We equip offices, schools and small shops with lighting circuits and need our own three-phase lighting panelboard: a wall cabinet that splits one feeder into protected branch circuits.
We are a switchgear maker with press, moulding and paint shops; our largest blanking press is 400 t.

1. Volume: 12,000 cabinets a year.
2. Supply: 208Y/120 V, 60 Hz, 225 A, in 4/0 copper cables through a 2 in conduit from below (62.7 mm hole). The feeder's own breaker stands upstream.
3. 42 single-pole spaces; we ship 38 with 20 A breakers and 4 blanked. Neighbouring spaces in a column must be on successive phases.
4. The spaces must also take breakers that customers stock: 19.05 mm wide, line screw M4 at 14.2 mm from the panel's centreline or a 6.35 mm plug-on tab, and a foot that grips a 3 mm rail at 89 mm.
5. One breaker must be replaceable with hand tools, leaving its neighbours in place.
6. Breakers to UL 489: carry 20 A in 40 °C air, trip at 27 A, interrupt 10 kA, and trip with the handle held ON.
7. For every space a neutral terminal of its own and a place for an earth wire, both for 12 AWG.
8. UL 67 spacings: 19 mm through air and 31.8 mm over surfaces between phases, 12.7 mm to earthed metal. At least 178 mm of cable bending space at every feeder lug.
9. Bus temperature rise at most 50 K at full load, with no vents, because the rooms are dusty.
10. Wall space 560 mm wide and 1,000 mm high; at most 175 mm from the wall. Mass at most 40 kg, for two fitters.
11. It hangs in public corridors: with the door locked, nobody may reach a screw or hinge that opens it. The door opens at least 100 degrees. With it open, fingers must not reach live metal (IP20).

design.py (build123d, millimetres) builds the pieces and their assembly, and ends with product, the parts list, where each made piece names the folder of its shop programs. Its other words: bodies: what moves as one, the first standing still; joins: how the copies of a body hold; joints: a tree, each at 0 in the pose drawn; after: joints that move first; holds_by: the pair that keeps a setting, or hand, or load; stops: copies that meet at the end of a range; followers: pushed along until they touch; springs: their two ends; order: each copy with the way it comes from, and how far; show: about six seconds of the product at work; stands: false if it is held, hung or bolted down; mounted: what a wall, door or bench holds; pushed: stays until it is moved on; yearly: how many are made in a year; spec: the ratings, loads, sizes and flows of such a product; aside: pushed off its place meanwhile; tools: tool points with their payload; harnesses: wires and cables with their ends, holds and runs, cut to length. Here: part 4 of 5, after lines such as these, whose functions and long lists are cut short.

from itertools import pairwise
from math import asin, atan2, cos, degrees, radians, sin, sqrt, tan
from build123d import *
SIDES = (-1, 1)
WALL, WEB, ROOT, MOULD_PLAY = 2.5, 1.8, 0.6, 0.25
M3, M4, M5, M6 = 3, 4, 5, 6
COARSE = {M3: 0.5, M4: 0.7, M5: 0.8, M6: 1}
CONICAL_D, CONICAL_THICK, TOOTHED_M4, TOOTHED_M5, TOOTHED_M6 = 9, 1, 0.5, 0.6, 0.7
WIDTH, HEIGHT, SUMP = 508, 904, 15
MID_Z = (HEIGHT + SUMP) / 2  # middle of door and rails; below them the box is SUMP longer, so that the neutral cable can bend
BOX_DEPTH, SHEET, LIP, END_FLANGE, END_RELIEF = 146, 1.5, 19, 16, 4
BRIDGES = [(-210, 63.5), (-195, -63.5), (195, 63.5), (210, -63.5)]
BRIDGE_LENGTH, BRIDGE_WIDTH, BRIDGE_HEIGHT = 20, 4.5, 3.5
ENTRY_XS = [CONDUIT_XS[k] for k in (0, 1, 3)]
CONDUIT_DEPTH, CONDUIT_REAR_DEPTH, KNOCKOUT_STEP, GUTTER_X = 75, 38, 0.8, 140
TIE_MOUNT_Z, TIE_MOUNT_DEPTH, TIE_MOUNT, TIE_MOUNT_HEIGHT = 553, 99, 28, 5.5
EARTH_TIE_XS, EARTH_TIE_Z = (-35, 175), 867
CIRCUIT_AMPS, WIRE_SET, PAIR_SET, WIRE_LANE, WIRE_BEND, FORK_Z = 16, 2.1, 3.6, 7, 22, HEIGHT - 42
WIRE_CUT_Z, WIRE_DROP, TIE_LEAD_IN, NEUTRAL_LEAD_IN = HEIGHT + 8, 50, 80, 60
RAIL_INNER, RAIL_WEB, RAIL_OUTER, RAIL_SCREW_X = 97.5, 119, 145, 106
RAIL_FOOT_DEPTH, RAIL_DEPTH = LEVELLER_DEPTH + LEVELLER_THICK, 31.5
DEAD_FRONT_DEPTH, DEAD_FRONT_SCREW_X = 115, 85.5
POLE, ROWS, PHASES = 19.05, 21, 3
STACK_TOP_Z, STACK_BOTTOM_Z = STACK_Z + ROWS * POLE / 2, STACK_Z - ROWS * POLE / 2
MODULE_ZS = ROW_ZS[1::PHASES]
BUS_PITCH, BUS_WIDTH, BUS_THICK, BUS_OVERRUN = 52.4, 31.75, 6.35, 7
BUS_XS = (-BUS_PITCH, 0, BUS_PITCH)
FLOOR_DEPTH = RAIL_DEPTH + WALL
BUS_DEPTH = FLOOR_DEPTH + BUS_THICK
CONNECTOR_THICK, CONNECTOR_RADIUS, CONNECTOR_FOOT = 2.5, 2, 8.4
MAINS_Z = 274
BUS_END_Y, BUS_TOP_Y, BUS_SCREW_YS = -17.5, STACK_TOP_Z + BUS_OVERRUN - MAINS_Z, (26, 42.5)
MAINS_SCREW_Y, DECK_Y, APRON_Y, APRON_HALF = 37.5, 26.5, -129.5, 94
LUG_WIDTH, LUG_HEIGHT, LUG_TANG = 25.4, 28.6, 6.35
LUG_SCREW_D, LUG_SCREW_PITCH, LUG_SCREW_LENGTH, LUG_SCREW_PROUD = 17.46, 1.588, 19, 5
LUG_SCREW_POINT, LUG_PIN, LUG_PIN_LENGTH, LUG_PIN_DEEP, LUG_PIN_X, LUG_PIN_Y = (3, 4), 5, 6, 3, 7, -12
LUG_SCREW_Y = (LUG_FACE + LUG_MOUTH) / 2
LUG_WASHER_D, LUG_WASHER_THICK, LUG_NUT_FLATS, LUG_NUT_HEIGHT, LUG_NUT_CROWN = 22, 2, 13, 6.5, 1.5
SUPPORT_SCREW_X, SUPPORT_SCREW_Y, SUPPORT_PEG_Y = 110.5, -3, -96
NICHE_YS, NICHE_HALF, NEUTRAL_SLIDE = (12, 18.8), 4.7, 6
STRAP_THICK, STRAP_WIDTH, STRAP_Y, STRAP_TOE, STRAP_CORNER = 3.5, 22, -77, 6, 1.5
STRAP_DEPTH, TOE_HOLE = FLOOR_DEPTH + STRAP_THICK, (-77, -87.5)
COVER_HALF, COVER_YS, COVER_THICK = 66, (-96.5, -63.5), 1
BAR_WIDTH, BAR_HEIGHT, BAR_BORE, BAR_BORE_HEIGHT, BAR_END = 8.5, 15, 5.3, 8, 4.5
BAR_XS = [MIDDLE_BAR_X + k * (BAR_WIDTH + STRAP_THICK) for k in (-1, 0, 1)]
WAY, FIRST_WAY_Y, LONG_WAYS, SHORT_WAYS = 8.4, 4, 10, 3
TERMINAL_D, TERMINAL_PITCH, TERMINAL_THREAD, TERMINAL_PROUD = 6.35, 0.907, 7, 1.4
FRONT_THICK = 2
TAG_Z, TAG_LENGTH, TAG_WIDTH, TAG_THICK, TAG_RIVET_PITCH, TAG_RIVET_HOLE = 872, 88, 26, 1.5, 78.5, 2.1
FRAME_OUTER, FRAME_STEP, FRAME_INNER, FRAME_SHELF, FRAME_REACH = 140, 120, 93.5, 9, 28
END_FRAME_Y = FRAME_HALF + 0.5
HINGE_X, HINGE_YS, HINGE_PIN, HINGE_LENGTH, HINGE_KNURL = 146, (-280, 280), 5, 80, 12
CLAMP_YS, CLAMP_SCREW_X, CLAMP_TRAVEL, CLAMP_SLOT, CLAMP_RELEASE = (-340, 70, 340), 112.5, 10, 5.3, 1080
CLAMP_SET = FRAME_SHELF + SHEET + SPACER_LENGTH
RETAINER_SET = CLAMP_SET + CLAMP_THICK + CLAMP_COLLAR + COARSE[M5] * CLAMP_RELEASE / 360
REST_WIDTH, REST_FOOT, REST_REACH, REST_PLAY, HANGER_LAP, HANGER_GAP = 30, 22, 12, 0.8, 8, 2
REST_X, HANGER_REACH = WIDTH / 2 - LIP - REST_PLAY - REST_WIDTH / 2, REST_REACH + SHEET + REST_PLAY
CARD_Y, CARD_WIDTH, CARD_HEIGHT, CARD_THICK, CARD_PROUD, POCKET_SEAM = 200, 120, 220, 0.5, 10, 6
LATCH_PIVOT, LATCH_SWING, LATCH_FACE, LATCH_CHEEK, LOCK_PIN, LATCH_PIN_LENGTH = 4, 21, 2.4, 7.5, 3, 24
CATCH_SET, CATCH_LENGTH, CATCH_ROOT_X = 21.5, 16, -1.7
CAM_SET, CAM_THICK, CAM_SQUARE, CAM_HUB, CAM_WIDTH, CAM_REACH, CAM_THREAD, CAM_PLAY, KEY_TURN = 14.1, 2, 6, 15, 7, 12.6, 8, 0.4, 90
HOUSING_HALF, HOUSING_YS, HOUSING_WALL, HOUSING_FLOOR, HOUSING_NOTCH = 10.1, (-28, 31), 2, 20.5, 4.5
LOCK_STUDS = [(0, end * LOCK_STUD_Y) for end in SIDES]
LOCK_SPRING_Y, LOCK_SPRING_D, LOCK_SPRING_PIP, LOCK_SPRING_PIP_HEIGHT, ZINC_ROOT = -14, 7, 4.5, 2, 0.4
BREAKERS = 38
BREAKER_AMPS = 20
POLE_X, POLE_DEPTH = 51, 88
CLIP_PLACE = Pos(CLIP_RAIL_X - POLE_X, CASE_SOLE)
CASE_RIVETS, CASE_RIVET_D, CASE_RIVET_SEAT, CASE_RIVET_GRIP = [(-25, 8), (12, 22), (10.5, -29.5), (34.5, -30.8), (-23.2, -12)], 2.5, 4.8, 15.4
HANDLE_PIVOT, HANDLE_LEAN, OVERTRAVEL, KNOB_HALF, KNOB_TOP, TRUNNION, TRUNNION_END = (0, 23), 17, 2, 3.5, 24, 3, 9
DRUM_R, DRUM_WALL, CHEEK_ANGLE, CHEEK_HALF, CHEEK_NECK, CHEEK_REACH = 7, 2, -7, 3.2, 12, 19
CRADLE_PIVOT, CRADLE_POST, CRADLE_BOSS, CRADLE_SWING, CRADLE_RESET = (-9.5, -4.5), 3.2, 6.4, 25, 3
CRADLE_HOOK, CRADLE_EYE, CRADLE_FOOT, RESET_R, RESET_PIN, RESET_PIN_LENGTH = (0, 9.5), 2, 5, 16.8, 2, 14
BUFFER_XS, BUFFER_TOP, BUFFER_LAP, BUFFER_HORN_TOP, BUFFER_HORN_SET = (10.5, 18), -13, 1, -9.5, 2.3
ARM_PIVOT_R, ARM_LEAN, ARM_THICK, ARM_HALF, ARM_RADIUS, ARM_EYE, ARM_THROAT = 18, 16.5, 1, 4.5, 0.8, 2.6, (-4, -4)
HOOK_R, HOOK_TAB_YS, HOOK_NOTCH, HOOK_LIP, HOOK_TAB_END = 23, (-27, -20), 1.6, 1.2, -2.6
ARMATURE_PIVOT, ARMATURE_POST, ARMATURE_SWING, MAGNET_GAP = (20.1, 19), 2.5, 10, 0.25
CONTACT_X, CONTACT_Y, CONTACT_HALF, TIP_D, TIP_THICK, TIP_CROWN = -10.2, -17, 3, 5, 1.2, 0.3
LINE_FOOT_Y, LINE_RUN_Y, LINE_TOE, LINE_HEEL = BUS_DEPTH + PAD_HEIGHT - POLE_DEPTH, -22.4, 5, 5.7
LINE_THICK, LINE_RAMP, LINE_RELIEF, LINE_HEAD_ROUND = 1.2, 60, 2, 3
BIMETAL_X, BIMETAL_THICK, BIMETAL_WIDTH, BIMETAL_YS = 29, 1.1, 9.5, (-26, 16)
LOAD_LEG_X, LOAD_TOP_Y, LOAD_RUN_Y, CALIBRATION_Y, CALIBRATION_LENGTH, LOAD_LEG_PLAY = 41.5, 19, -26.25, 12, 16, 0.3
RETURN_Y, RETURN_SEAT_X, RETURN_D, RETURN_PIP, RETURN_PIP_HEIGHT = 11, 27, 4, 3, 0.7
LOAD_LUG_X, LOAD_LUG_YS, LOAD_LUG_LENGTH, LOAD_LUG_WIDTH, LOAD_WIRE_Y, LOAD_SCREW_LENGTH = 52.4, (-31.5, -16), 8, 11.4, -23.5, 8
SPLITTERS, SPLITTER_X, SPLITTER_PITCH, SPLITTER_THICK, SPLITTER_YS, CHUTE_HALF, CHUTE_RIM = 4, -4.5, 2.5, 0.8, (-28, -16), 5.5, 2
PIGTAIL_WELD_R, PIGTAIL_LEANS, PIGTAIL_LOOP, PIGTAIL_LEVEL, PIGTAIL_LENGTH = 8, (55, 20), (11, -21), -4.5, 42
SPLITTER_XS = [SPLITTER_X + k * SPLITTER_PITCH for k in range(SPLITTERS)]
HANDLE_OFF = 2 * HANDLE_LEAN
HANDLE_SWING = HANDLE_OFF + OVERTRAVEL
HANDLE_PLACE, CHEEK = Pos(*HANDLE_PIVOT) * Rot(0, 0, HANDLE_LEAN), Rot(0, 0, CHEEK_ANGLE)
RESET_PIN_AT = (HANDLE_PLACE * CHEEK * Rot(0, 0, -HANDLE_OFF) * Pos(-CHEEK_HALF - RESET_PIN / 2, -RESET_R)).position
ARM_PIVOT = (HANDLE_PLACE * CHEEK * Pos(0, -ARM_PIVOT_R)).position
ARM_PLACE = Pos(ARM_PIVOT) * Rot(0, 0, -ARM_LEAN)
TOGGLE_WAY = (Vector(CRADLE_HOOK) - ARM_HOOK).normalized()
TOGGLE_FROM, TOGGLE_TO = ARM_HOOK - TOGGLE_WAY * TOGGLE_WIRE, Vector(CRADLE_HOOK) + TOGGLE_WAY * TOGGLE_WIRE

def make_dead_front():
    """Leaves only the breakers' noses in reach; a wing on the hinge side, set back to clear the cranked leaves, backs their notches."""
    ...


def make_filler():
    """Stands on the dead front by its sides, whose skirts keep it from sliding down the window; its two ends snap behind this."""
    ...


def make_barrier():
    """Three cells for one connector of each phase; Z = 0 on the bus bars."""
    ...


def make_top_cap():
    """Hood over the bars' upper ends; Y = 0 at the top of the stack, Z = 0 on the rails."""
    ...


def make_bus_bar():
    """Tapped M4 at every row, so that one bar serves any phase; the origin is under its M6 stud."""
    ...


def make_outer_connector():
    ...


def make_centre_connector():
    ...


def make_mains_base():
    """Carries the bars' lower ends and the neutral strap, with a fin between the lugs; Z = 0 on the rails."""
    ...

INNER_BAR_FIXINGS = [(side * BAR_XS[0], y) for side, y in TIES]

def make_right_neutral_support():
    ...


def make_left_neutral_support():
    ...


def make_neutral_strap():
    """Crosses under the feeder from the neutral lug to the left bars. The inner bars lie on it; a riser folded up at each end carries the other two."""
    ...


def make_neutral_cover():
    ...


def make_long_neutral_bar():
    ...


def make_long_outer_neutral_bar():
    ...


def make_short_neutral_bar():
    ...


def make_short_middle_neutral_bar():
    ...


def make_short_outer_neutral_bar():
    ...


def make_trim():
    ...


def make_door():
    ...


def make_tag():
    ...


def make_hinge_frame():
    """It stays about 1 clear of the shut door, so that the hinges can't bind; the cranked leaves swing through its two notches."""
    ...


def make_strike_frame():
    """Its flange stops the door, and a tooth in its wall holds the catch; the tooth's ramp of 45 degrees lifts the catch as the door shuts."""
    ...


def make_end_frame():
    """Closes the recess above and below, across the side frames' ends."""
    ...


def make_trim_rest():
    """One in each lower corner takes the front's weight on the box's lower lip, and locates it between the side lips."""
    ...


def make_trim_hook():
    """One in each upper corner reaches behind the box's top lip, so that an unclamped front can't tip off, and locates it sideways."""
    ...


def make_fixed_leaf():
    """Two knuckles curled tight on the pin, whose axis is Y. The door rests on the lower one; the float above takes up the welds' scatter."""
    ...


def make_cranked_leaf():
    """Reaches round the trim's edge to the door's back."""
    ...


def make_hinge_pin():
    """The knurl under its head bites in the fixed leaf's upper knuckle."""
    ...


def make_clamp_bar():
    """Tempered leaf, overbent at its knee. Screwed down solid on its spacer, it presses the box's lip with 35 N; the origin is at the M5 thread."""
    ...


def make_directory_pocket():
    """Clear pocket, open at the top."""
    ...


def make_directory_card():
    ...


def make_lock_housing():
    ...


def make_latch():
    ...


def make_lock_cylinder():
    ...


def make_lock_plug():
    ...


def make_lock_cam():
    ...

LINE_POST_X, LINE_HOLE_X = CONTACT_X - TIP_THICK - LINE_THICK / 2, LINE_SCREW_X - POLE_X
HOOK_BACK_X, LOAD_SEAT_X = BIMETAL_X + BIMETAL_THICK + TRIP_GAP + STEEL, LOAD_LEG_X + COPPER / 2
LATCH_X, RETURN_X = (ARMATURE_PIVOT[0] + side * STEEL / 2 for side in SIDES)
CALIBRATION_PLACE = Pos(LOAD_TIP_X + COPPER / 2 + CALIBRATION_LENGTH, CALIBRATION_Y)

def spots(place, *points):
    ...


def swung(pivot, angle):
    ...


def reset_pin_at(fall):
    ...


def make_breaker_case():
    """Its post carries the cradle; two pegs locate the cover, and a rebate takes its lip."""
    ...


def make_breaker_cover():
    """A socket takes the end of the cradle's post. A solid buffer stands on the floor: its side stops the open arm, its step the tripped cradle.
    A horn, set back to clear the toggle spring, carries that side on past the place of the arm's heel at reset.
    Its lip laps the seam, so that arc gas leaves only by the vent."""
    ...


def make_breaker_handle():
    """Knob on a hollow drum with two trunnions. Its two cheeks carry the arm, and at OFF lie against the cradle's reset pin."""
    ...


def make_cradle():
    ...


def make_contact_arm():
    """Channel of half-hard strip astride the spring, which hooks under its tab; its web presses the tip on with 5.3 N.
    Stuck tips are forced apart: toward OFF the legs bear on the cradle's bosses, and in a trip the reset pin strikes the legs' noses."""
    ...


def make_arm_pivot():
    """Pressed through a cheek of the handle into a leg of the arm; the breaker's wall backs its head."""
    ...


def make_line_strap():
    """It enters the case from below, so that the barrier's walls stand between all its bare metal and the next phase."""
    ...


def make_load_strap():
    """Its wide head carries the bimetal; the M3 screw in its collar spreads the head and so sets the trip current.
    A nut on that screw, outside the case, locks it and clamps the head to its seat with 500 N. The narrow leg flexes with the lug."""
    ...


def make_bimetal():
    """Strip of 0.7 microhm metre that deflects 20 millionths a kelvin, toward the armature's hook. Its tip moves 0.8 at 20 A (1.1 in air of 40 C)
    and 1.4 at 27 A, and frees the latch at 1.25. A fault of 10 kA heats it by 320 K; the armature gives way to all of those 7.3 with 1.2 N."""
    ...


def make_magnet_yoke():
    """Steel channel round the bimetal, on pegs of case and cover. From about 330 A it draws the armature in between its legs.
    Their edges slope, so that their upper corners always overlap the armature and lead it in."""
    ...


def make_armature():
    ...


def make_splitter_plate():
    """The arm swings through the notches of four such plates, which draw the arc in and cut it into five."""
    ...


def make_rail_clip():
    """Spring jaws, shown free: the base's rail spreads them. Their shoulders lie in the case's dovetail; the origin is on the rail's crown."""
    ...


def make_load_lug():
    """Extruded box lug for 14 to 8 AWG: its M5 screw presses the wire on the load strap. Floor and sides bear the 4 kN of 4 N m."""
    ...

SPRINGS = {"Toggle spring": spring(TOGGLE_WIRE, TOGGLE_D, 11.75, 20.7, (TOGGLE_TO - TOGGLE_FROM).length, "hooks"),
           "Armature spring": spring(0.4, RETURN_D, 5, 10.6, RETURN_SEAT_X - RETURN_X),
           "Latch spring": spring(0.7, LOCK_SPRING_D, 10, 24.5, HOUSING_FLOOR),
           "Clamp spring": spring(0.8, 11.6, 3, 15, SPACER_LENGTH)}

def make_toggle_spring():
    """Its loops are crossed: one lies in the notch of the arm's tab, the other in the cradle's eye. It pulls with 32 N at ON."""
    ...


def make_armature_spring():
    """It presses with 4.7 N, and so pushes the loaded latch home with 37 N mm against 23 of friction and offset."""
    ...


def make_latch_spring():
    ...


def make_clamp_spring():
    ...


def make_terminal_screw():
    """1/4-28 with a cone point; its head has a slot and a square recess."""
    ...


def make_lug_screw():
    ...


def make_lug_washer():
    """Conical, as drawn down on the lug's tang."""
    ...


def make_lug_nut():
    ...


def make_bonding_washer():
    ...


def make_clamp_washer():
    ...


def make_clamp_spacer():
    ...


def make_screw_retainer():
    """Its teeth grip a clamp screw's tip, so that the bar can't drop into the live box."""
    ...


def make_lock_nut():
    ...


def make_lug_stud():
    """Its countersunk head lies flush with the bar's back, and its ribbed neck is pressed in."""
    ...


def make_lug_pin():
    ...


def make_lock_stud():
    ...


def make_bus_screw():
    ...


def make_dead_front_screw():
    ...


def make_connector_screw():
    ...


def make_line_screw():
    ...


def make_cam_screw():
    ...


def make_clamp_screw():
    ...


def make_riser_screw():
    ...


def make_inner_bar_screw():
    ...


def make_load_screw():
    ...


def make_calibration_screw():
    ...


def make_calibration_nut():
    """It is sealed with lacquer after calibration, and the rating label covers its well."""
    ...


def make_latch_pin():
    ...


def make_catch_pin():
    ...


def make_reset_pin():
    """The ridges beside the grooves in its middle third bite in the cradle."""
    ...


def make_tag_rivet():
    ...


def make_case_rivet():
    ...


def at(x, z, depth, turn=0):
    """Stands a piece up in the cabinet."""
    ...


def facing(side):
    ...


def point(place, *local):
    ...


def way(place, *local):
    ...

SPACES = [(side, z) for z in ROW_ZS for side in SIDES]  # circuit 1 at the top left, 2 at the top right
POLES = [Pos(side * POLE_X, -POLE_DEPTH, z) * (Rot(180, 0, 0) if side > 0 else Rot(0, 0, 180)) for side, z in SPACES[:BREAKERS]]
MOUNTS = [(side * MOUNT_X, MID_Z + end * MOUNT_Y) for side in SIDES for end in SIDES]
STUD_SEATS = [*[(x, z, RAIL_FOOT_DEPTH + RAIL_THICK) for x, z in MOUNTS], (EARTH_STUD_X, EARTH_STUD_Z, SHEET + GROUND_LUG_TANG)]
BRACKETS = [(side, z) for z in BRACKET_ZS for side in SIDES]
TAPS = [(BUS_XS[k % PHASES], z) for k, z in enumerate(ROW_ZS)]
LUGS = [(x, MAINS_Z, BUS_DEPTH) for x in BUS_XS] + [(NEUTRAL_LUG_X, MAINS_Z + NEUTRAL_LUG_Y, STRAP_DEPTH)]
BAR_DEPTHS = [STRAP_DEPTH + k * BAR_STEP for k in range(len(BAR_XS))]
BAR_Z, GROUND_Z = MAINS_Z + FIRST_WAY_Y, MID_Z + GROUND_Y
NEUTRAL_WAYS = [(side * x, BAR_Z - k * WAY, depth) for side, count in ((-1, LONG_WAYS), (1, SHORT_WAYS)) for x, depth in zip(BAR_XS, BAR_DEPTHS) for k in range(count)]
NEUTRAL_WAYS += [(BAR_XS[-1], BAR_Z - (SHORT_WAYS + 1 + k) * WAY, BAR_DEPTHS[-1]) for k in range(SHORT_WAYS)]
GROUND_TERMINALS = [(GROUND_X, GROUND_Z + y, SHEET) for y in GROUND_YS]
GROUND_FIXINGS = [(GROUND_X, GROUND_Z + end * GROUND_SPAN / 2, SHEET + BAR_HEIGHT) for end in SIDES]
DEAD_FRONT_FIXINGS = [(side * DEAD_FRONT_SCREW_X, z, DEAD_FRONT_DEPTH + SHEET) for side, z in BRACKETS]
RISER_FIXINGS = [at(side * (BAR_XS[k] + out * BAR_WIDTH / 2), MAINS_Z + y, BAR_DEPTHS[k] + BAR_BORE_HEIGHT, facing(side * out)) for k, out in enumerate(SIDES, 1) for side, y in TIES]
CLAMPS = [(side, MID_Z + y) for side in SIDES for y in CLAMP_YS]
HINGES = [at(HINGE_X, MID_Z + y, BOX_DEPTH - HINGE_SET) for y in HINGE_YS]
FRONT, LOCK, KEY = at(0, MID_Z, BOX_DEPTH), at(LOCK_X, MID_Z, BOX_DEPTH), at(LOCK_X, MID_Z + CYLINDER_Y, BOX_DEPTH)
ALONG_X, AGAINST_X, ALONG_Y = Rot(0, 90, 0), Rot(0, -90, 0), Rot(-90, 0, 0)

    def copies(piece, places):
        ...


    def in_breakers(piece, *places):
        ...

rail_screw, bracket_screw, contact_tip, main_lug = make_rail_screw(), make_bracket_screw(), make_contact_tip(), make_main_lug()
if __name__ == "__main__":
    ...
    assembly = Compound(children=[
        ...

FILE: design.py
        at(0, STACK_TOP_Z, RAIL_DEPTH) * make_top_cap(),  # Top cap-1
        at(0, MAINS_Z, RAIL_DEPTH) * make_mains_base(),  # Mains base-1
        *copies(rail_screw, [at(side * RAIL_SCREW_X, MAINS_Z + MAINS_SCREW_Y, RAIL_DEPTH) for side in SIDES]),  # Rail screw
        *copies(make_bus_bar(), [at(x, MAINS_Z, FLOOR_DEPTH) for x in BUS_XS]),  # Bus bar
        *copies(make_bus_screw(), [at(x, MAINS_Z + y, BUS_DEPTH) for x in BUS_XS for y in BUS_SCREW_YS]),  # Bus screw
        *copies(make_barrier(), [at(0, z, BUS_DEPTH) for z in MODULE_ZS]),  # Barrier
        *copies(make_outer_connector(), [at(0, z, BUS_DEPTH, facing(x)) for x, z in TAPS if x]),  # Outer connector
        *copies(make_centre_connector(), [at(0, z, BUS_DEPTH) for z in MODULE_ZS]),  # Centre connector
        *copies(make_connector_screw(), [at(x, z, BUS_DEPTH + CONNECTOR_THICK) for x, z in TAPS]),  # Connector screw

        *copies(main_lug, [at(*place) for place in LUGS[:PHASES]]),  # Main lug
        at(*LUGS[-1]) * main_lug,  # Neutral lug-1
        *copies(make_lug_stud(), [at(x, z, FLOOR_DEPTH) for x, z, depth in LUGS]),  # Lug stud
        *copies(make_lug_pin(), [at(x + LUG_PIN_X, z + LUG_PIN_Y, depth - STRAP_THICK) for x, z, depth in LUGS]),  # Lug pin
        *copies(make_lug_washer(), [at(x, z, depth + LUG_TANG) for x, z, depth in LUGS]),  # Lug washer
        *copies(make_lug_nut(), [at(x, z, depth + LUG_TANG + LUG_WASHER_THICK) for x, z, depth in LUGS]),  # Lug nut
        *copies(make_lug_screw(), [at(x, z + LUG_SCREW_Y, depth + LUG_HEIGHT + LUG_SCREW_PROUD) for x, z, depth in LUGS]),  # Lug screw
        at(0, MAINS_Z, RAIL_DEPTH) * make_left_neutral_support(),  # Left neutral support-1
        at(0, MAINS_Z, RAIL_DEPTH) * make_right_neutral_support(),  # Right neutral support-1
        *copies(rail_screw, [at(side * SUPPORT_SCREW_X, MAINS_Z + SUPPORT_SCREW_Y, FLOOR_DEPTH) for side in SIDES]),  # Support screw
        at(0, MAINS_Z, FLOOR_DEPTH) * make_neutral_strap(),  # Neutral strap-1
        at(0, MAINS_Z, STRAP_DEPTH) * make_neutral_cover(),  # Neutral cover-1
        *copies(make_bus_screw(), [at(side * BUS_PITCH / 2, MAINS_Z + STRAP_Y, STRAP_DEPTH + COVER_THICK) for side in SIDES]),  # Strap screw
        at(-BAR_XS[0], BAR_Z, BAR_DEPTHS[0]) * make_long_neutral_bar(),  # Long neutral bar-1
        *copies(make_long_outer_neutral_bar(), [at(-BAR_XS[k], BAR_Z, BAR_DEPTHS[k]) for k in (1, 2)]),  # Long outer neutral bar
        at(BAR_XS[0], BAR_Z, BAR_DEPTHS[0]) * make_short_neutral_bar(),  # Short neutral bar-1
        at(BAR_XS[1], BAR_Z, BAR_DEPTHS[1]) * make_short_middle_neutral_bar(),  # Short middle neutral bar-1
        at(BAR_XS[2], BAR_Z, BAR_DEPTHS[2]) * make_short_outer_neutral_bar(),  # Short outer neutral bar-1
        *copies(make_inner_bar_screw(), [at(x, MAINS_Z + y, STRAP_DEPTH + BAR_HEIGHT) for x, y in INNER_BAR_FIXINGS]),  # Inner bar screw
        *copies(make_riser_screw(), [place * ALONG_X for place in RISER_FIXINGS]),  # Riser screw
        *copies(make_terminal_screw(), [at(x, z, depth + BAR_HEIGHT + TERMINAL_PROUD) for x, z, depth in NEUTRAL_WAYS + GROUND_TERMINALS]),  # Terminal screw

        *in_breakers(make_breaker_case()),  # Breaker case
        *in_breakers(make_breaker_cover()),  # Breaker cover
        *in_breakers(make_case_rivet(), *[Pos(x, y, CASE_RIVET_GRIP / 2) for x, y in CASE_RIVETS]),  # Case rivet
        *in_breakers(make_breaker_handle(), HANDLE_PLACE),  # Breaker handle
        *in_breakers(make_cradle()),  # Cradle
        *in_breakers(make_reset_pin(), Pos(RESET_PIN_AT) * Pos(0, 0, -RESET_PIN_LENGTH / 2)),  # Reset pin
        *in_breakers(make_contact_arm()),  # Contact arm
        *in_breakers(make_arm_pivot(), *[Pos(ARM_PIVOT) * Rot(facing(side), 0, 0) for side in SIDES]),  # Arm pivot
        *in_breakers(contact_tip, Pos(CONTACT_X + TIP_THICK, CONTACT_Y) * AGAINST_X),  # Moving contact
        *in_breakers(contact_tip, Pos(CONTACT_X - TIP_THICK, CONTACT_Y) * ALONG_X),  # Fixed contact
        *in_breakers(make_toggle_spring(), Pos(TOGGLE_FROM) * Rot(0, 0, degrees(atan2(TOGGLE_WAY.Y, TOGGLE_WAY.X))) * ALONG_X * Rot(0, 0, 90)),  # Toggle spring
        *in_breakers(make_line_strap()),  # Line strap
        *in_breakers(make_line_screw(), Pos(LINE_HOLE_X, LINE_FOOT_Y + LINE_THICK) * ALONG_Y),  # Line screw
        *in_breakers(make_splitter_plate(), *[Pos(x, 0) * ALONG_X for x in SPLITTER_XS]),  # Splitter plate
        *in_breakers(make_armature()),  # Armature
        *in_breakers(make_armature_spring(), Pos(RETURN_X, RETURN_Y) * ALONG_X),  # Armature spring
        *in_breakers(make_bimetal()),  # Bimetal
        *in_breakers(make_magnet_yoke()),  # Magnet yoke
        *in_breakers(make_load_strap()),  # Load strap
        *in_breakers(make_calibration_screw(), CALIBRATION_PLACE * ALONG_X),  # Calibration screw
        *in_breakers(make_calibration_nut(), Pos(LOAD_SEAT_X + WALL, CALIBRATION_Y) * ALONG_X),  # Calibration nut
        *in_breakers(make_load_lug()),  # Load lug
        *in_breakers(make_load_screw(), Pos(LOAD_LUG_X, LOAD_WIRE_Y + LOAD_SCREW_LENGTH) * ALONG_Y),  # Load screw
        *in_breakers(make_rail_clip(), CLIP_PLACE),  # Rail clip

        at(0, MID_Z, DEAD_FRONT_DEPTH) * make_dead_front(),  # Dead front-1
        *copies(make_dead_front_screw(), [at(x, z, depth + TOOTHED_M4) for x, z, depth in DEAD_FRONT_FIXINGS]),  # Dead front screw
        *copies(make_filler(), [at(side * POLE_X, z, DEAD_FRONT_DEPTH + SHEET) for side, z in SPACES[BREAKERS:]]),  # Filler

        FRONT * make_trim(),  # Trim-1
        FRONT * make_door(),  # Door-1
        FRONT * make_hinge_frame(),  # Hinge frame-1
        FRONT * make_strike_frame(),  # Strike frame-1
        *copies(make_end_frame(), [at(0, MID_Z + end * END_FRAME_Y, BOX_DEPTH, facing(end)) for end in SIDES]),  # End frame
        *copies(make_trim_rest(), [at(side * REST_X, LIP, BOX_DEPTH) for side in SIDES]),  # Trim rest
        *copies(make_trim_hook(), [at(side * REST_X, HEIGHT - LIP - HANGER_GAP, BOX_DEPTH) for side in SIDES]),  # Trim hook
        at(0, TAG_Z, BOX_DEPTH + FRONT_THICK) * make_tag(),  # Tag-1
        *copies(make_tag_rivet(), [at(side * TAG_RIVET_PITCH / 2, TAG_Z, BOX_DEPTH + FRONT_THICK + TAG_THICK) for side in SIDES]),  # Tag rivet
        *copies(make_fixed_leaf(), HINGES),  # Fixed leaf
        *copies(make_cranked_leaf(), HINGES),  # Cranked leaf
        *copies(make_hinge_pin(), [hinge * Pos(0, HINGE_LENGTH / 2) * ALONG_Y for hinge in HINGES]),  # Hinge pin
        *copies(make_clamp_bar(), [at(side * CLAMP_SCREW_X, z, BOX_DEPTH - CLAMP_SET, facing(side)) for side, z in CLAMPS]),  # Clamp bar
        *copies(make_clamp_spring(), [at(side * CLAMP_SCREW_X, z, BOX_DEPTH - CLAMP_SET) for side, z in CLAMPS]),  # Clamp spring
        *copies(make_clamp_spacer(), [at(side * CLAMP_SCREW_X, z, BOX_DEPTH - CLAMP_SET) for side, z in CLAMPS]),  # Clamp spacer
        *copies(make_clamp_washer(), [at(side * CLAMP_SCREW_X, z, BOX_DEPTH - FRAME_SHELF) for side, z in CLAMPS]),  # Clamp washer

        *copies(make_clamp_screw(), [at(side * CLAMP_SCREW_X, z, BOX_DEPTH - FRAME_SHELF + TOOTHED_M5) for side, z in CLAMPS]),  # Clamp screw
        *copies(make_screw_retainer(), [at(side * CLAMP_SCREW_X, z, BOX_DEPTH - RETAINER_SET) for side, z in CLAMPS]),  # Screw retainer
        FRONT * Pos(0, CARD_Y) * make_directory_pocket(),  # Directory pocket-1
        FRONT * Pos(0, CARD_Y) * make_directory_card(),  # Directory card-1

        LOCK * make_lock_housing(),  # Lock housing-1
        *copies(make_lock_stud(), [LOCK * Pos(x, y) * Rot(180, 0, 0) for x, y in LOCK_STUDS]),  # Lock stud
        *copies(make_lock_nut(), [LOCK * Pos(x, y, -WALL) * Rot(180, 0, 0) for x, y in LOCK_STUDS]),  # Lock nut
        LOCK * make_latch(),  # Latch-1
        LOCK * Pos(-LATCH_PIN_LENGTH / 2, 0, -LATCH_PIVOT) * ALONG_X * make_latch_pin(),  # Latch pin-1
        LOCK * Pos(CATCH_ROOT_X, 0, -CATCH_SET) * AGAINST_X * make_catch_pin(),  # Catch pin-1
        LOCK * Pos(0, LOCK_SPRING_Y, -HOUSING_FLOOR) * make_latch_spring(),  # Latch spring-1
        KEY * make_lock_cylinder(),  # Lock cylinder-1
        KEY * make_lock_plug(),  # Lock plug-1
        KEY * Pos(0, 0, -CAM_SET) * make_lock_cam(),  # Lock cam-1
        KEY * Pos(0, 0, -CAM_SET - CAM_THICK - TOOTHED_M4) * make_bonding_washer(),  # Cam washer-1
        KEY * Pos(0, 0, -CAM_SET - CAM_THICK - TOOTHED_M4) * Rot(180, 0, 0) * make_cam_screw(),  # Cam screw-1
    ])


# Product

GREY, BLACK, GALVANISED, TINNED, DARK_NICKEL = "#8d9290 paint", "#1c1c1f plastic", "zinc steel", "nickel", "#80705a nickel"
INSULATOR = "PBT-GF30 V0"
PHASE_COLOURS = ("black", "red", "blue")
OUT, IN, UP, DOWN, LEFT, RIGHT = [0, -1, 0], [0, 1, 0], [0, 0, 1], [0, 0, -1], [-1, 0, 0], [1, 0, 0]
LUG_FITTINGS = ("Lug washer", "Lug nut", "Lug screw")
CLAMP_SLIDING, CLAMP_TURNING = ("Clamp bar", "Clamp spring", "Clamp spacer", "Clamp washer"), ("Clamp screw", "Screw retainer")
CIRCUITS = list(enumerate(POLES, 1))
CLAMP_SETS = [(n, side, z) for n, (side, z) in enumerate(CLAMPS, 1)]


def made(material, finish, *names, **words):
    return {name: {"folder": name.lower().replace(" ", "_"), "material": material, "finish": finish, **words} for name in names}


def bought(size, *names, **words):
    return {name: {"bought": size, **words} for name in names}


def thread(male, d, pitch, z0, z1):
    return [{"male": male, "d": d, "pitch": pitch, "from": [0, 0, z0], "to": [0, 0, z1]}]


def each(name, count, first=1):
    return [f"{name}-{k}" for k in range(first, first + count)]


def put(names, source=None, travel=30):
    names = [names] if isinstance(names, str) else names
    return {"put": names, "from": source, "travel": travel} if source else {"put": names}


def group(name, *steps):
    return {"group": name, "steps": list(steps)}


def hinge(name, on, place, pivot, axis, span, **words):
    return {"name": name, "type": "hinge", "on": on, "moves": name, "at": point(place, *pivot), "axis": way(place, *axis), "range": span, **words}


def stop(joint, value, *between):
    return {"joint": joint, "at": value, "between": list(between)}


def arm_open(handle):
    """The arm's angle in the handle when its heel lies on the buffer."""
    pivot, heel = spots(swung(HANDLE_PIVOT, -handle), ARM_PIVOT)[0], spots(Rot(0, 0, -ARM_LEAN), (ARM_THICK / 2, HOOK_TAB_YS[0]))[0]
    return round(handle + degrees(asin((BUFFER_XS[0] - pivot.X) / heel.length) - asin(heel.X / heel.length)), 1)


def handle_on_pin(fall):
    """The handle's angle when its cheeks lie on the reset pin of a cradle that has fallen so far."""
    pin = reset_pin_at(fall) - Vector(HANDLE_PIVOT)
    return round(HANDLE_LEAN + CHEEK_ANGLE - degrees(asin(pin.X / pin.length) + asin((CHEEK_HALF + RESET_PIN / 2) / pin.length)), 1)


def of_pole(name, count, n):
    return each(name, count, count * (n - 1) + 1)


def breaker_joints(n, pole):
    return [hinge(f"handle {n}", "frame", pole, HANDLE_PIVOT, (0, 0, -1), [0, HANDLE_SWING], after={f"cradle {n}": -CRADLE_RESET}),
            hinge(f"armature {n}", "frame", pole, (*ARMATURE_PIVOT, -6.5), (0, 0, 1), [0, ARMATURE_SWING]),
            hinge(f"cradle {n}", "frame", pole, CRADLE_PIVOT, (0, 0, -1), [-CRADLE_RESET, CRADLE_SWING], after={f"armature {n}": ARMATURE_SWING}),
            hinge(f"arm {n}", f"handle {n}", pole, ARM_PIVOT, (0, 0, 1), [0, arm_open(HANDLE_SWING)])]


def breaker_stops(n):
    return [stop(f"handle {n}", 0, f"Breaker handle-{n}", f"Breaker case-{n}"), stop(f"handle {n}", HANDLE_SWING, f"Breaker handle-{n}", f"Breaker case-{n}"),
            stop(f"armature {n}", 0, f"Armature-{n}", f"Cradle-{n}"), stop(f"armature {n}", ARMATURE_SWING, f"Armature-{n}", f"Breaker cover-{n}"),
            stop(f"cradle {n}", -CRADLE_RESET, f"Cradle-{n}", f"Breaker cover-{n}"), stop(f"cradle {n}", CRADLE_SWING, f"Cradle-{n}", f"Breaker cover-{n}"),
            stop(f"arm {n}", 0, f"Moving contact-{n}", f"Fixed contact-{n}")]


def breaker_steps(n, pole):
    """The pole is built in its open case, greased, riveted shut, calibrated and sealed, and pressed onto its rail."""
    load, line, top, above, below = (way(pole, *v) for v in ((1, 0, 0), (-1, 0, 0), (0, 1, 0), (0, 0, 1), (0, 0, -1)))
    return [group(f"breaker {n}",
                  put(f"Breaker case-{n}"),
                  group(f"line side {n}", put(f"Line strap-{n}"), put(f"Fixed contact-{n}", load, 5)), put(f"@line side {n}", above, 20),
                  put(f"Rail clip-{n}", above, 20),
                  group(f"toggle {n}", put(f"Cradle-{n}"), put(f"Reset pin-{n}", above, 10), put(f"Toggle spring-{n}", below, 10),
                        put(f"Contact arm-{n}", way(pole, 0, -1, 0), 30), put(f"Moving contact-{n}", line, 5), put(f"Breaker handle-{n}", top, 20),
                        *[put(pivot, source, 10) for pivot, source in zip(of_pole("Arm pivot", 2, n), (below, above))]),
                  put([f"@toggle {n}", *of_pole("Splitter plate", SPLITTERS, n)], above, 20),
                  group(f"trip unit {n}", put(f"Load strap-{n}"), put(f"Bimetal-{n}", line, 10), put([f"Calibration screw-{n}", f"Load lug-{n}"], load, 12), put(f"Load screw-{n}", top, 10),
                        group(f"magnet {n}", put(f"Armature-{n}"), put(f"Magnet yoke-{n}", load, 20)), put(f"@magnet {n}", way(pole, 0, -1, 0), 55),
                        {"put": [f"Armature spring-{n}"], "path": [load, [20 * v for v in top]]}),
                  put(f"@trip unit {n}", above, 20),
                  put(f"Breaker cover-{n}", above, 20),
                  put(of_pole("Case rivet", len(CASE_RIVETS), n), above, 20),
                  put(f"Calibration nut-{n}", load, 10)),
            put(f"@breaker {n}", top, 120)]


def clamp_steps(n, side):
    return [{"put": [f"Clamp bar-{n}"], "path": [[15 * side, 0, 0], [0, 40, 0]]},
            group(f"spacer {n}", put(f"Clamp spacer-{n}"), put(f"Clamp spring-{n}", OUT)), put(f"@spacer {n}", UP, 20),
            put(f"Clamp washer-{n}", OUT), put(f"Clamp screw-{n}", OUT), put(f"Screw retainer-{n}", IN)]


def switched(circuits, off):
    return {name: value * off for n in circuits for name, value in ((f"handle {n}", HANDLE_OFF), (f"arm {n}", arm_open(HANDLE_OFF)))}


def tripping(circuits):
    """A fault frees the cradle, which opens the contacts with the handle still ON, and the spring throws the handle to midway.
    Pushed past OFF, it drives the cradle's tooth up the armature, which gives way and then drops under it."""
    midway = handle_on_pin(CRADLE_SWING)
    stages = (({"armature": ARMATURE_SWING}, 0.2), ({"cradle": CRADLE_SWING, "arm": arm_open(0)}, 0.3), ({"handle": midway, "arm": arm_open(midway)}, 0.3),
              ({"handle": HANDLE_SWING, "arm": arm_open(HANDLE_SWING), "cradle": -CRADLE_RESET}, 0.6), ({"armature": 0}, 0.1),
              ({"handle": HANDLE_OFF, "arm": arm_open(HANDLE_OFF), "cradle": 0}, 0.2))
    return [{"move": {f"{joint} {n}": value for n in circuits for joint, value in stage.items()}, "seconds": seconds} for stage, seconds in stages]


def pigtail(n, pole):
    """Bare rope braid of 0.05 mm copper strands, 2.6 across, with no jacket: it bears on the bimetal's free end with about 0.3 N, or 0.03 of travel.
    It has 10 of slack at ON and 3.5 at reset."""
    return {"name": f"Pigtail {n}", "after": f"@trip unit {n}",
            "ends": {"arm": {"on": f"Contact arm-{n}", "by": "weld", "at": point(pole * ARM_PLACE, ARM_EYE, -PIGTAIL_WELD_R, PIGTAIL_LEVEL), "out": way(pole * ARM_PLACE * Rot(0, 0, -PIGTAIL_LEANS[0]), 1, 0, 0)},
                     "bimetal": {"on": f"Bimetal-{n}", "by": "weld", "at": point(pole, BIMETAL_X, BIMETAL_YS[0] + 1.5, PIGTAIL_LEVEL + 0.5), "out": way(pole * Rot(0, 0, -PIGTAIL_LEANS[1]), -1, 0, 0)}},
            "runs": [["arm", PIGTAIL_LENGTH, point(pole, *PIGTAIL_LOOP, PIGTAIL_LEVEL), "bimetal"]],
            "wires": [[f"Pole {n}", "arm.1", "bimetal.1", "AWG12 flex bare copper braid", BREAKER_AMPS]]}


def branch(name, k, circuits, gutter, neutral, ties, tips):
    """The wires of conduit k: an earth wire, and a line and a neutral for each circuit; tips: where their cut ends stand over the bushing."""
    x, side, depth = ENTRY_XS[k], SPACES[circuits[0] - 1][0], POLE_DEPTH + LOAD_WIRE_Y
    ways, (ex, ez, ed) = dict(zip(circuits, NEUTRAL_WAYS[neutral:])), GROUND_TERMINALS[-1 - k]
    ends = {"PE": {"on": "Ground bar-1", "by": "screw", "at": [ex - BAR_WIDTH / 2, -ed - BAR_BORE_HEIGHT, ez], "out": LEFT},
            **{f"N{n}": {"on": "Long outer neutral bar-2" if side < 0 else "Short outer neutral bar-1", "by": "screw",
                         "at": [nx + side * BAR_WIDTH / 2, -nd - BAR_BORE_HEIGHT, nz], "out": [side, 0, 0]} for n, (nx, nz, nd) in ways.items()},
            **{f"L{n}": {"on": f"Load lug-{n}", "by": "screw", "at": point(POLES[n - 1], LOAD_LUG_X + LOAD_LUG_LENGTH / 2, LOAD_WIRE_Y), "out": [side, 0, 0]} for n in circuits}}
    colours = ["green", *["white"] * len(circuits), *[PHASE_COLOURS[(n - 1) // 2 % PHASES] for n in circuits]]
    wires = [[net, f"{net}.1", f"cut.{pin}", f"AWG12 600 V {colour}", 0 if net == "PE" else CIRCUIT_AMPS] for pin, (net, colour) in enumerate(zip(ends, colours), 1)]
    ends["cut"] = {"by": "open", "at": [x, -CONDUIT_DEPTH, WIRE_CUT_Z], "out": DOWN,
                   "pins": {str(pin): [x + dx, dy - CONDUIT_DEPTH, HEIGHT + dz] for pin, (dx, dy, dz) in enumerate(tips, 1)}}
    # The neutrals are tied down a side gutter; the earth wires cross the top gutter side by side
    earth_x, earth_y, earth_z = ex - WIRE_BEND - WIRE_LANE * k, -SHEET - TIE_MOUNT_HEIGHT - WIRE_SET, EARTH_TIE_Z + 2 * WIRE_SET * (1 - k)
    neutral_ties = {f"tie {n}": {"tie": copy, "at": place, "along": DOWN} for n, (copy, place) in enumerate(ties, 1)}
    earth_ties = {f"earth tie {n}": {"tie": f"Tie mount-{n + 1}", "at": [tx, earth_y, earth_z], "along": RIGHT} for n, tx in enumerate(EARTH_TIE_XS, 1) if tx > x}
    down_side, across_top = ([step for tie in row for step in (tie, 0)] for row in (neutral_ties, earth_ties))
    (x0, y0, z0), (x1, y1, z1), below = ties[0][1], ties[-1][1], FORK_Z - WIRE_BEND
    paths = [["cut", 0, "fork"],
             ["fork", 0, [x, -CONDUIT_DEPTH, below], [x, -WIRE_BEND, below], [x + WIRE_BEND, earth_y, earth_z], *across_top,
              [earth_x, earth_y, earth_z], [earth_x, -ed - BAR_BORE_HEIGHT, ez], "PE"],
             ["fork", 0, [x, -CONDUIT_DEPTH, below], [x0, y0, z0 + TIE_LEAD_IN], *down_side[:-1]],
             *[[f"tie {len(ties)}", 0, [x1, y1, z1 - WIRE_DROP], [nx + side * NEUTRAL_LEAD_IN, -nd - BAR_BORE_HEIGHT, nz], f"N{n}"] for n, (nx, nz, nd) in ways.items()],
             *[["fork", 0, *[[gutter + side * WIRE_LANE * lane, -depth, z] for z in (STACK_TOP_Z + WIRE_DROP, SPACES[n - 1][1])], f"L{n}"] for lane, n in enumerate(circuits)]]
    holds = {"fork": {"at": [x, -CONDUIT_DEPTH, FORK_Z], "along": DOWN}, **neutral_ties, **earth_ties}
    return {"name": name, "after": "Line screw-1", "ends": ends, "holds": holds, "runs": [{"via": via, "dressed": True} for via in paths], "wires": wires}


BRIDGE_TIES = [("Box-1", [x, -SHEET - BRIDGE_HEIGHT - PAIR_SET, MID_Z + y]) for x, y in BRIDGES]
WALL_TIE = ("Tie mount-1", [SHEET + TIE_MOUNT_HEIGHT + PAIR_SET - WIDTH / 2, -TIE_MOUNT_DEPTH, TIE_MOUNT_Z])
BRANCHES = [
    branch("Left branch", 0, (3, 5), -GUTTER_X - 10, 2 * LONG_WAYS + 2, [WALL_TIE], [(-12, -2, 14), (8, -1, 14), (3, 3, 16), (-9, 2, 14), (-4, 5, 15)]),
    branch("Middle branch", 1, (1,), -GUTTER_X, 2 * LONG_WAYS, BRIDGE_TIES[:2], [(-3, -1, 7), (3, 0, 6), (0, 4, 8)]),
    branch("Right branch", 2, (2, 8), GUTTER_X, 3 * LONG_WAYS + 2 * SHORT_WAYS, BRIDGE_TIES[2:], [(12, -2, 14), (-16, -2, 14), (10, 3, 15), (-3, 4, 13), (3, 5, 13)]),
]
CABINET_STEPS = [
    put("Box-1"), put("Top wall-1", UP), put("Bottom wall-1", DOWN),
    put([*each("Mounting stud", len(MOUNTS)), "Earth stud-1"], IN), put([*each("Levelling washer", len(MOUNTS)), "Ground lug-1"], OUT),
    put([f"Stud lock washer-{len(STUD_SEATS)}", "Ground lug screw-1"], OUT), put(f"Mounting nut-{len(STUD_SEATS)}", OUT),
    put(each("Bushing", len(ENTRY_XS)), UP), put("Tie mount-1", RIGHT), put(each("Tie mount", len(EARTH_TIE_XS), 2), OUT),
    put("Ground bar-1", OUT, 150), *[put(each(name, len(GROUND_FIXINGS)), OUT) for name in ("Bonding washer", "Ground screw")],
    put(each("Terminal screw", len(GROUND_TERMINALS), len(NEUTRAL_WAYS) + 1), OUT),
    group("interior",
          put("Mains base-1"), put(each("Bracket", 2), OUT), put(["Left rail-1", "Right rail-1"], OUT, 120), put(each("Rail screw", 2) + each("Bracket screw", 2), OUT),
          *[put(name, UP, 560) for name in reversed(each("Bus base", len(MODULE_ZS)))],
          put(["Left neutral support-1", "Right neutral support-1"], OUT), put(each("Support screw", 2), OUT),
          *[step for n in range(1, PHASES + 1) for step in (group(f"phase {n}", put(f"Bus bar-{n}"), put(f"Lug stud-{n}", IN), put(f"Lug pin-{n}", OUT)), put(f"@phase {n}", OUT, 80))],
          put(each("Bus screw", PHASES * len(BUS_SCREW_YS)), OUT),
          group("cap", put("Top cap-1"), put(each("Bracket", 2, 3), OUT)), put("@cap", UP, 150), put(each("Top bracket screw", 2), OUT),
          *[put(name, OUT) for name in each("Barrier", len(MODULE_ZS))],
          put(each("Outer connector", ROWS - len(MODULE_ZS)) + each("Centre connector", len(MODULE_ZS)), OUT),
          put(each("Connector screw", ROWS), OUT),
          group("neutral",
                put("Neutral strap-1"), put(f"Lug stud-{len(LUGS)}", IN), put(f"Lug pin-{len(LUGS)}", OUT),
                put("Neutral lug-1", OUT, 50), *[put(f"{name}-{len(LUGS)}", OUT) for name in LUG_FITTINGS],
                put(["Long neutral bar-1", "Short neutral bar-1"], OUT),
                put([*each("Long outer neutral bar", 2), "Short middle neutral bar-1", "Short outer neutral bar-1"], OUT),
                *[put(f"Riser screw-{n}", way(place, 1, 0, 0)) for n, place in enumerate(RISER_FIXINGS, 1)],
                put(each("Inner bar screw", 2), OUT), put(each("Terminal screw", len(NEUTRAL_WAYS)), OUT)),
          {"put": ["@neutral"], "path": [[0, 0, -NEUTRAL_SLIDE], [0, -100, 0]]},
          put("Neutral cover-1", OUT, 80), put(each("Strap screw", 2), OUT),
          put(each("Main lug", PHASES), OUT, 80), *[put(each(name, PHASES), OUT) for name in LUG_FITTINGS]),
    put("@interior", OUT, 160), *[put(each(name, len(MOUNTS)), OUT) for name in ("Stud lock washer", "Mounting nut")],
    *[step for n, pole in CIRCUITS for step in breaker_steps(n, pole)],
    put(each("Line screw", BREAKERS), OUT, 80),
    put("Dead front-1", OUT, 60), put(each("Bonding washer", len(BRACKETS), len(GROUND_FIXINGS) + 1), OUT), put(each("Dead front screw", len(BRACKETS)), OUT),
    *[put(name, OUT) for name in each("Filler", len(SPACES) - BREAKERS)],
]
FRONT_STEPS = [
    put("Trim-1"), put([*each("End frame", 2), *each("Fixed leaf", 2), *each("Trim rest", 2), *each("Trim hook", 2)], IN), put(["Hinge frame-1", "Strike frame-1"], IN, 40),
    put("Tag-1", OUT), put(each("Tag rivet", 2), OUT),
    *[step for n, side, _ in CLAMP_SETS for step in clamp_steps(n, side)],
    group("door",
          put("Door-1"), put([*each("Cranked leaf", 2), *each("Lock stud", 2)], IN),
          group("lock",
                put("Latch-1"), put(["Lock cylinder-1", "Lock plug-1"], OUT), put("Latch spring-1", IN), put("Lock housing-1", IN),
                put("Latch pin-1", LEFT), put("Lock cam-1", IN), put("Cam washer-1", IN), put("Cam screw-1", IN)),
          put("@lock", IN, 40), put(each("Lock nut", 2), IN),
          put("Directory pocket-1", IN), put("Directory card-1", UP, CARD_HEIGHT)),
    # The door is held open, its leaves are passed through the frame, and it swings shut
    {"put": ["@door"], "turn": {"at": point(HINGES[0], 0, 0, 0), "axis": UP, "angle": 100}, "path": [[0, 1.25, 0], [-23.5, 0, 0], [0, -60, 0]]},
    {"put": each("Hinge pin", 2), "path": [[0, 0, HINGE_LENGTH + 40], [0, 60, 0]]}, put("Catch pin-1", LEFT),
]

product = {
    "name": "Three-phase lighting panelboard, 225 A, 42 spaces",
    "yearly": 12000,
    "pieces": {
        **made("galvanised steel DX51D", GALVANISED, "Box", "Top wall", "Bottom wall", "Left rail", "Right rail", "Bracket"),
        **made("steel DC01", GREY, "Trim", "Door", "Hinge frame", "Strike frame", "End frame", "Trim rest", "Trim hook", "Fixed leaf", "Dead front"),
        **made("structural steel S355", GREY, "Cranked leaf"),
        **made("structural steel S355", GALVANISED, "Lock cam"),
        **made("steel C45", GALVANISED, "Clamp bar"),
        **made("steel DC01", GALVANISED, "Levelling washer", "Splitter plate", "Magnet yoke"),
        **made("steel DC01", "nickel", "Cradle", "Armature"),
        **made(INSULATOR, BLACK, "Bus base", "Barrier", "Top cap", "Mains base", "Left neutral support", "Right neutral support", "Breaker handle"),
        **made("PC V0", BLACK, "Neutral cover", "Filler"),
        **made("BMC", BLACK, "Breaker case", "Breaker cover"),
        **made("ABS", "#2a2220 plastic", "Tag"),
        **made("card", "white card", "Directory card"),
        **made("aluminium 6101-T6", TINNED, "Bus bar"),
        **made("aluminium 6061-T6", TINNED, "Main lug", "Neutral lug", folder="main_lug"),
        **made("aluminium 6061-T6", TINNED, "Long neutral bar", "Long outer neutral bar", "Short neutral bar", "Short middle neutral bar", "Short outer neutral bar",
               "Ground bar", "Ground lug", "Load lug"),
        **made("copper ETP", TINNED, "Neutral strap", "Outer connector", "Centre connector", "Line strap", "Load strap"),
        **made("copper ETP", "copper", "Contact arm"),
        **made("tungsten-copper contact", "silver", "Moving contact", "Fixed contact", folder="contact_tip"),
        **made("bimetal strip steel", "stainless steel", "Bimetal"),
        **made("cold-heading steel C10C", GALVANISED, "Hinge pin", "Arm pivot"),
        **made("spring steel", "blackened steel", *SPRINGS),
        **made("spring steel", "blackened steel", "Rail clip", flexible=True),
        **made("zinc", "zinc", "Lock housing"),
        **made("zinc", DARK_NICKEL, "Latch"),
        **bought("wafer lock cylinder 14 x 17", "Lock cylinder", finish=DARK_NICKEL, material="brass", grams=8),
        **bought("wafer lock cylinder 14 x 17", "Lock plug", finish=DARK_NICKEL, material="brass", grams=13, threads=thread(False, M4, COARSE[M4], 0.2 - CAM_SET - CAM_THICK, CAM_THREAD - CAM_SET - CAM_THICK)),
        **bought("weld stud M4x8", "Lock stud", finish="steel", material="steel", grams=1, threads=thread(True, M4, COARSE[M4], 2, 8)),
        **bought("snap bushing 22.2 x 17.4", "Bushing", finish=BLACK, material="PA6", grams=2),
        **bought("adhesive cable tie mount 28 x 28", "Tie mount", finish="white plastic", material="PA6", grams=2),
        **bought("self-adhesive clear pocket 120 x 210", "Directory pocket", finish="clear", material="PVC", grams=18),
        **bought("slot and square drive terminal screw 1/4-28 x 9", "Terminal screw", finish="brass", material="steel", grams=3, threads=thread(True, TERMINAL_D, TERMINAL_PITCH, 0, -TERMINAL_THREAD)),
        **bought("socket set screw 11/16-16 x 19, blunt cone point", "Lug screw", finish=TINNED, material="aluminium", grams=10,
                 threads=thread(True, LUG_SCREW_D, LUG_SCREW_PITCH, 0, LUG_SCREW_POINT[0] - LUG_SCREW_LENGTH)),
        **bought("conical spring washer 6.4 x 22 x 2", "Lug washer", finish="brass", material="steel", grams=5),
        **bought("toothed lock washer DIN 6797 A M4", "Bonding washer", "Cam washer", finish=GALVANISED, material="steel", grams=0.1),
        **bought("toothed lock washer DIN 6797 A M5", "Clamp washer", finish=GALVANISED, material="steel", grams=0.2),
        **bought("round spacer 9.5 x 5.3 x 8", "Clamp spacer", finish=GALVANISED, material="steel", grams=3),
        **bought("toothed lock washer DIN 6797 A M6", "Stud lock washer", finish=GALVANISED, material="steel", grams=0.3),
        **bought("push-on retaining clip 5 x 11.5", "Screw retainer", finish="blackened steel", material="spring steel", grams=0.2),
        **bought("ribbed-neck press-in stud M6x16, flat head 9.4", "Earth stud", finish=GALVANISED, material="steel", grams=3.7, threads=thread(True, M6, COARSE[M6], SHEET, 16)),
        **bought("projection weld stud M6x20, flat head 14", "Mounting stud", finish="steel", material="steel", grams=6.3, threads=thread(True, M6, COARSE[M6], SHEET, 20)),
        **bought("ribbed-neck press-in stud M6x25, countersunk head 10.6", "Lug stud", finish=GALVANISED, material="steel", grams=5.1, threads=thread(True, M6, COARSE[M6], STRAP_THICK, 25)),
        **bought("slotted spring pin ISO 8752 5x6", "Lug pin", finish=GALVANISED, material="spring steel", grams=0.6),
        **bought("ISO4032 M6", "Mounting nut"),
        **bought("all-metal lock nut M6, 13 across flats", "Lug nut", finish="brass", material="steel", grams=5, threads=thread(False, M6, COARSE[M6], 0, LUG_NUT_HEIGHT)),
        **bought("ISO10511 M4", "Lock nut"),
        **bought("TAPPING 4.8x13", "Rail screw", "Support screw"),
        **bought("thread-cutting pan head screw M5x12", "Bracket screw", finish="brass", material="steel", grams=3.2, threads=thread(True, M5, -COARSE[M5], 0, -12)),
        **bought("thread-cutting pan head screw M5x12", "Top bracket screw", finish=GALVANISED, material="steel", grams=3.2, threads=thread(True, M5, -COARSE[M5], 0, -12)),
        **bought("TAPPING 4.8x16", "Bus screw", "Strap screw", finish="brass", material="steel"),
        **bought("thread-cutting pan head screw M4x20", "Ground screw", finish=GALVANISED, material="steel", grams=2.7, threads=thread(True, M4, -COARSE[M4], 0, -20)),
        **bought("six-lobe sems screw M4x10 with conical washer", "Connector screw", finish=GALVANISED, material="steel", grams=2.1, threads=thread(True, M4, COARSE[M4], 0, CONICAL_THICK - 10)),
        **bought("six-lobe sems screw M4x8", "Line screw", finish=GALVANISED, material="steel", grams=1.9, threads=thread(True, M4, COARSE[M4], 0, CONICAL_THICK - 8)),
        **bought("low-head six-lobe sems screw M4x20 with conical washer", "Inner bar screw", finish="brass", material="steel", grams=2.5, threads=thread(True, M4, COARSE[M4], 0, CONICAL_THICK - 20)),
        **bought("low-head six-lobe sems screw M4x14 with conical washer", "Riser screw", finish="brass", material="steel", grams=2, threads=thread(True, M4, COARSE[M4], 0, CONICAL_THICK - 14)),
        **bought("ISO7045 M4x6", "Cam screw", "Dead front screw"),
        **bought("ISO7045 M5x20", "Clamp screw"),
        **bought("ISO4026 M10x12", "Ground lug screw", finish=GALVANISED),
        **bought("ISO4026 M5x8", "Load screw"),
        **bought("ISO4026 M3x16", "Calibration screw"),
        **bought("ISO4032 M3", "Calibration nut"),
        **bought("ISO2338 3x24", "Latch pin"),
        **bought("ISO2338 3x16", "Catch pin"),
        **bought("centre-grooved pin ISO 8742 2x14", "Reset pin", finish=GALVANISED, material="steel", grams=0.35),
        **bought("RIVET 2x3.5", "Tag rivet"),
        **bought("RIVET 2.5x15.4", "Case rivet"),
    },
    "bodies": {
        "frame": ["Box-1"],
        "door": ["Door-1", *each("Cranked leaf", 2), "Directory pocket-1", "Directory card-1", "Lock housing-1", *each("Lock stud", 2), *each("Lock nut", 2), "Latch pin-1"],
        "latch": ["Latch-1", "Catch pin-1", "Lock cylinder-1"],
        "key": ["Lock plug-1", "Lock cam-1", "Cam washer-1", "Cam screw-1"],
        **{f"{body} {n}": [f"{piece}-{n}" for piece in pieces] for n, _, _ in CLAMP_SETS
           for body, *pieces in (("clamp", *CLAMP_SLIDING), ("clamp screw", *CLAMP_TURNING))},
        **{f"handle {n}": [f"Breaker handle-{n}", *of_pole("Arm pivot", 2, n)] for n, _ in CIRCUITS},
        **{f"{body} {n}": [f"{piece}-{n}" for piece in pieces] for n, _ in CIRCUITS
           for body, *pieces in (("armature", "Armature"), ("cradle", "Cradle", "Reset pin"), ("arm", "Contact arm", "Moving contact"))},
    },
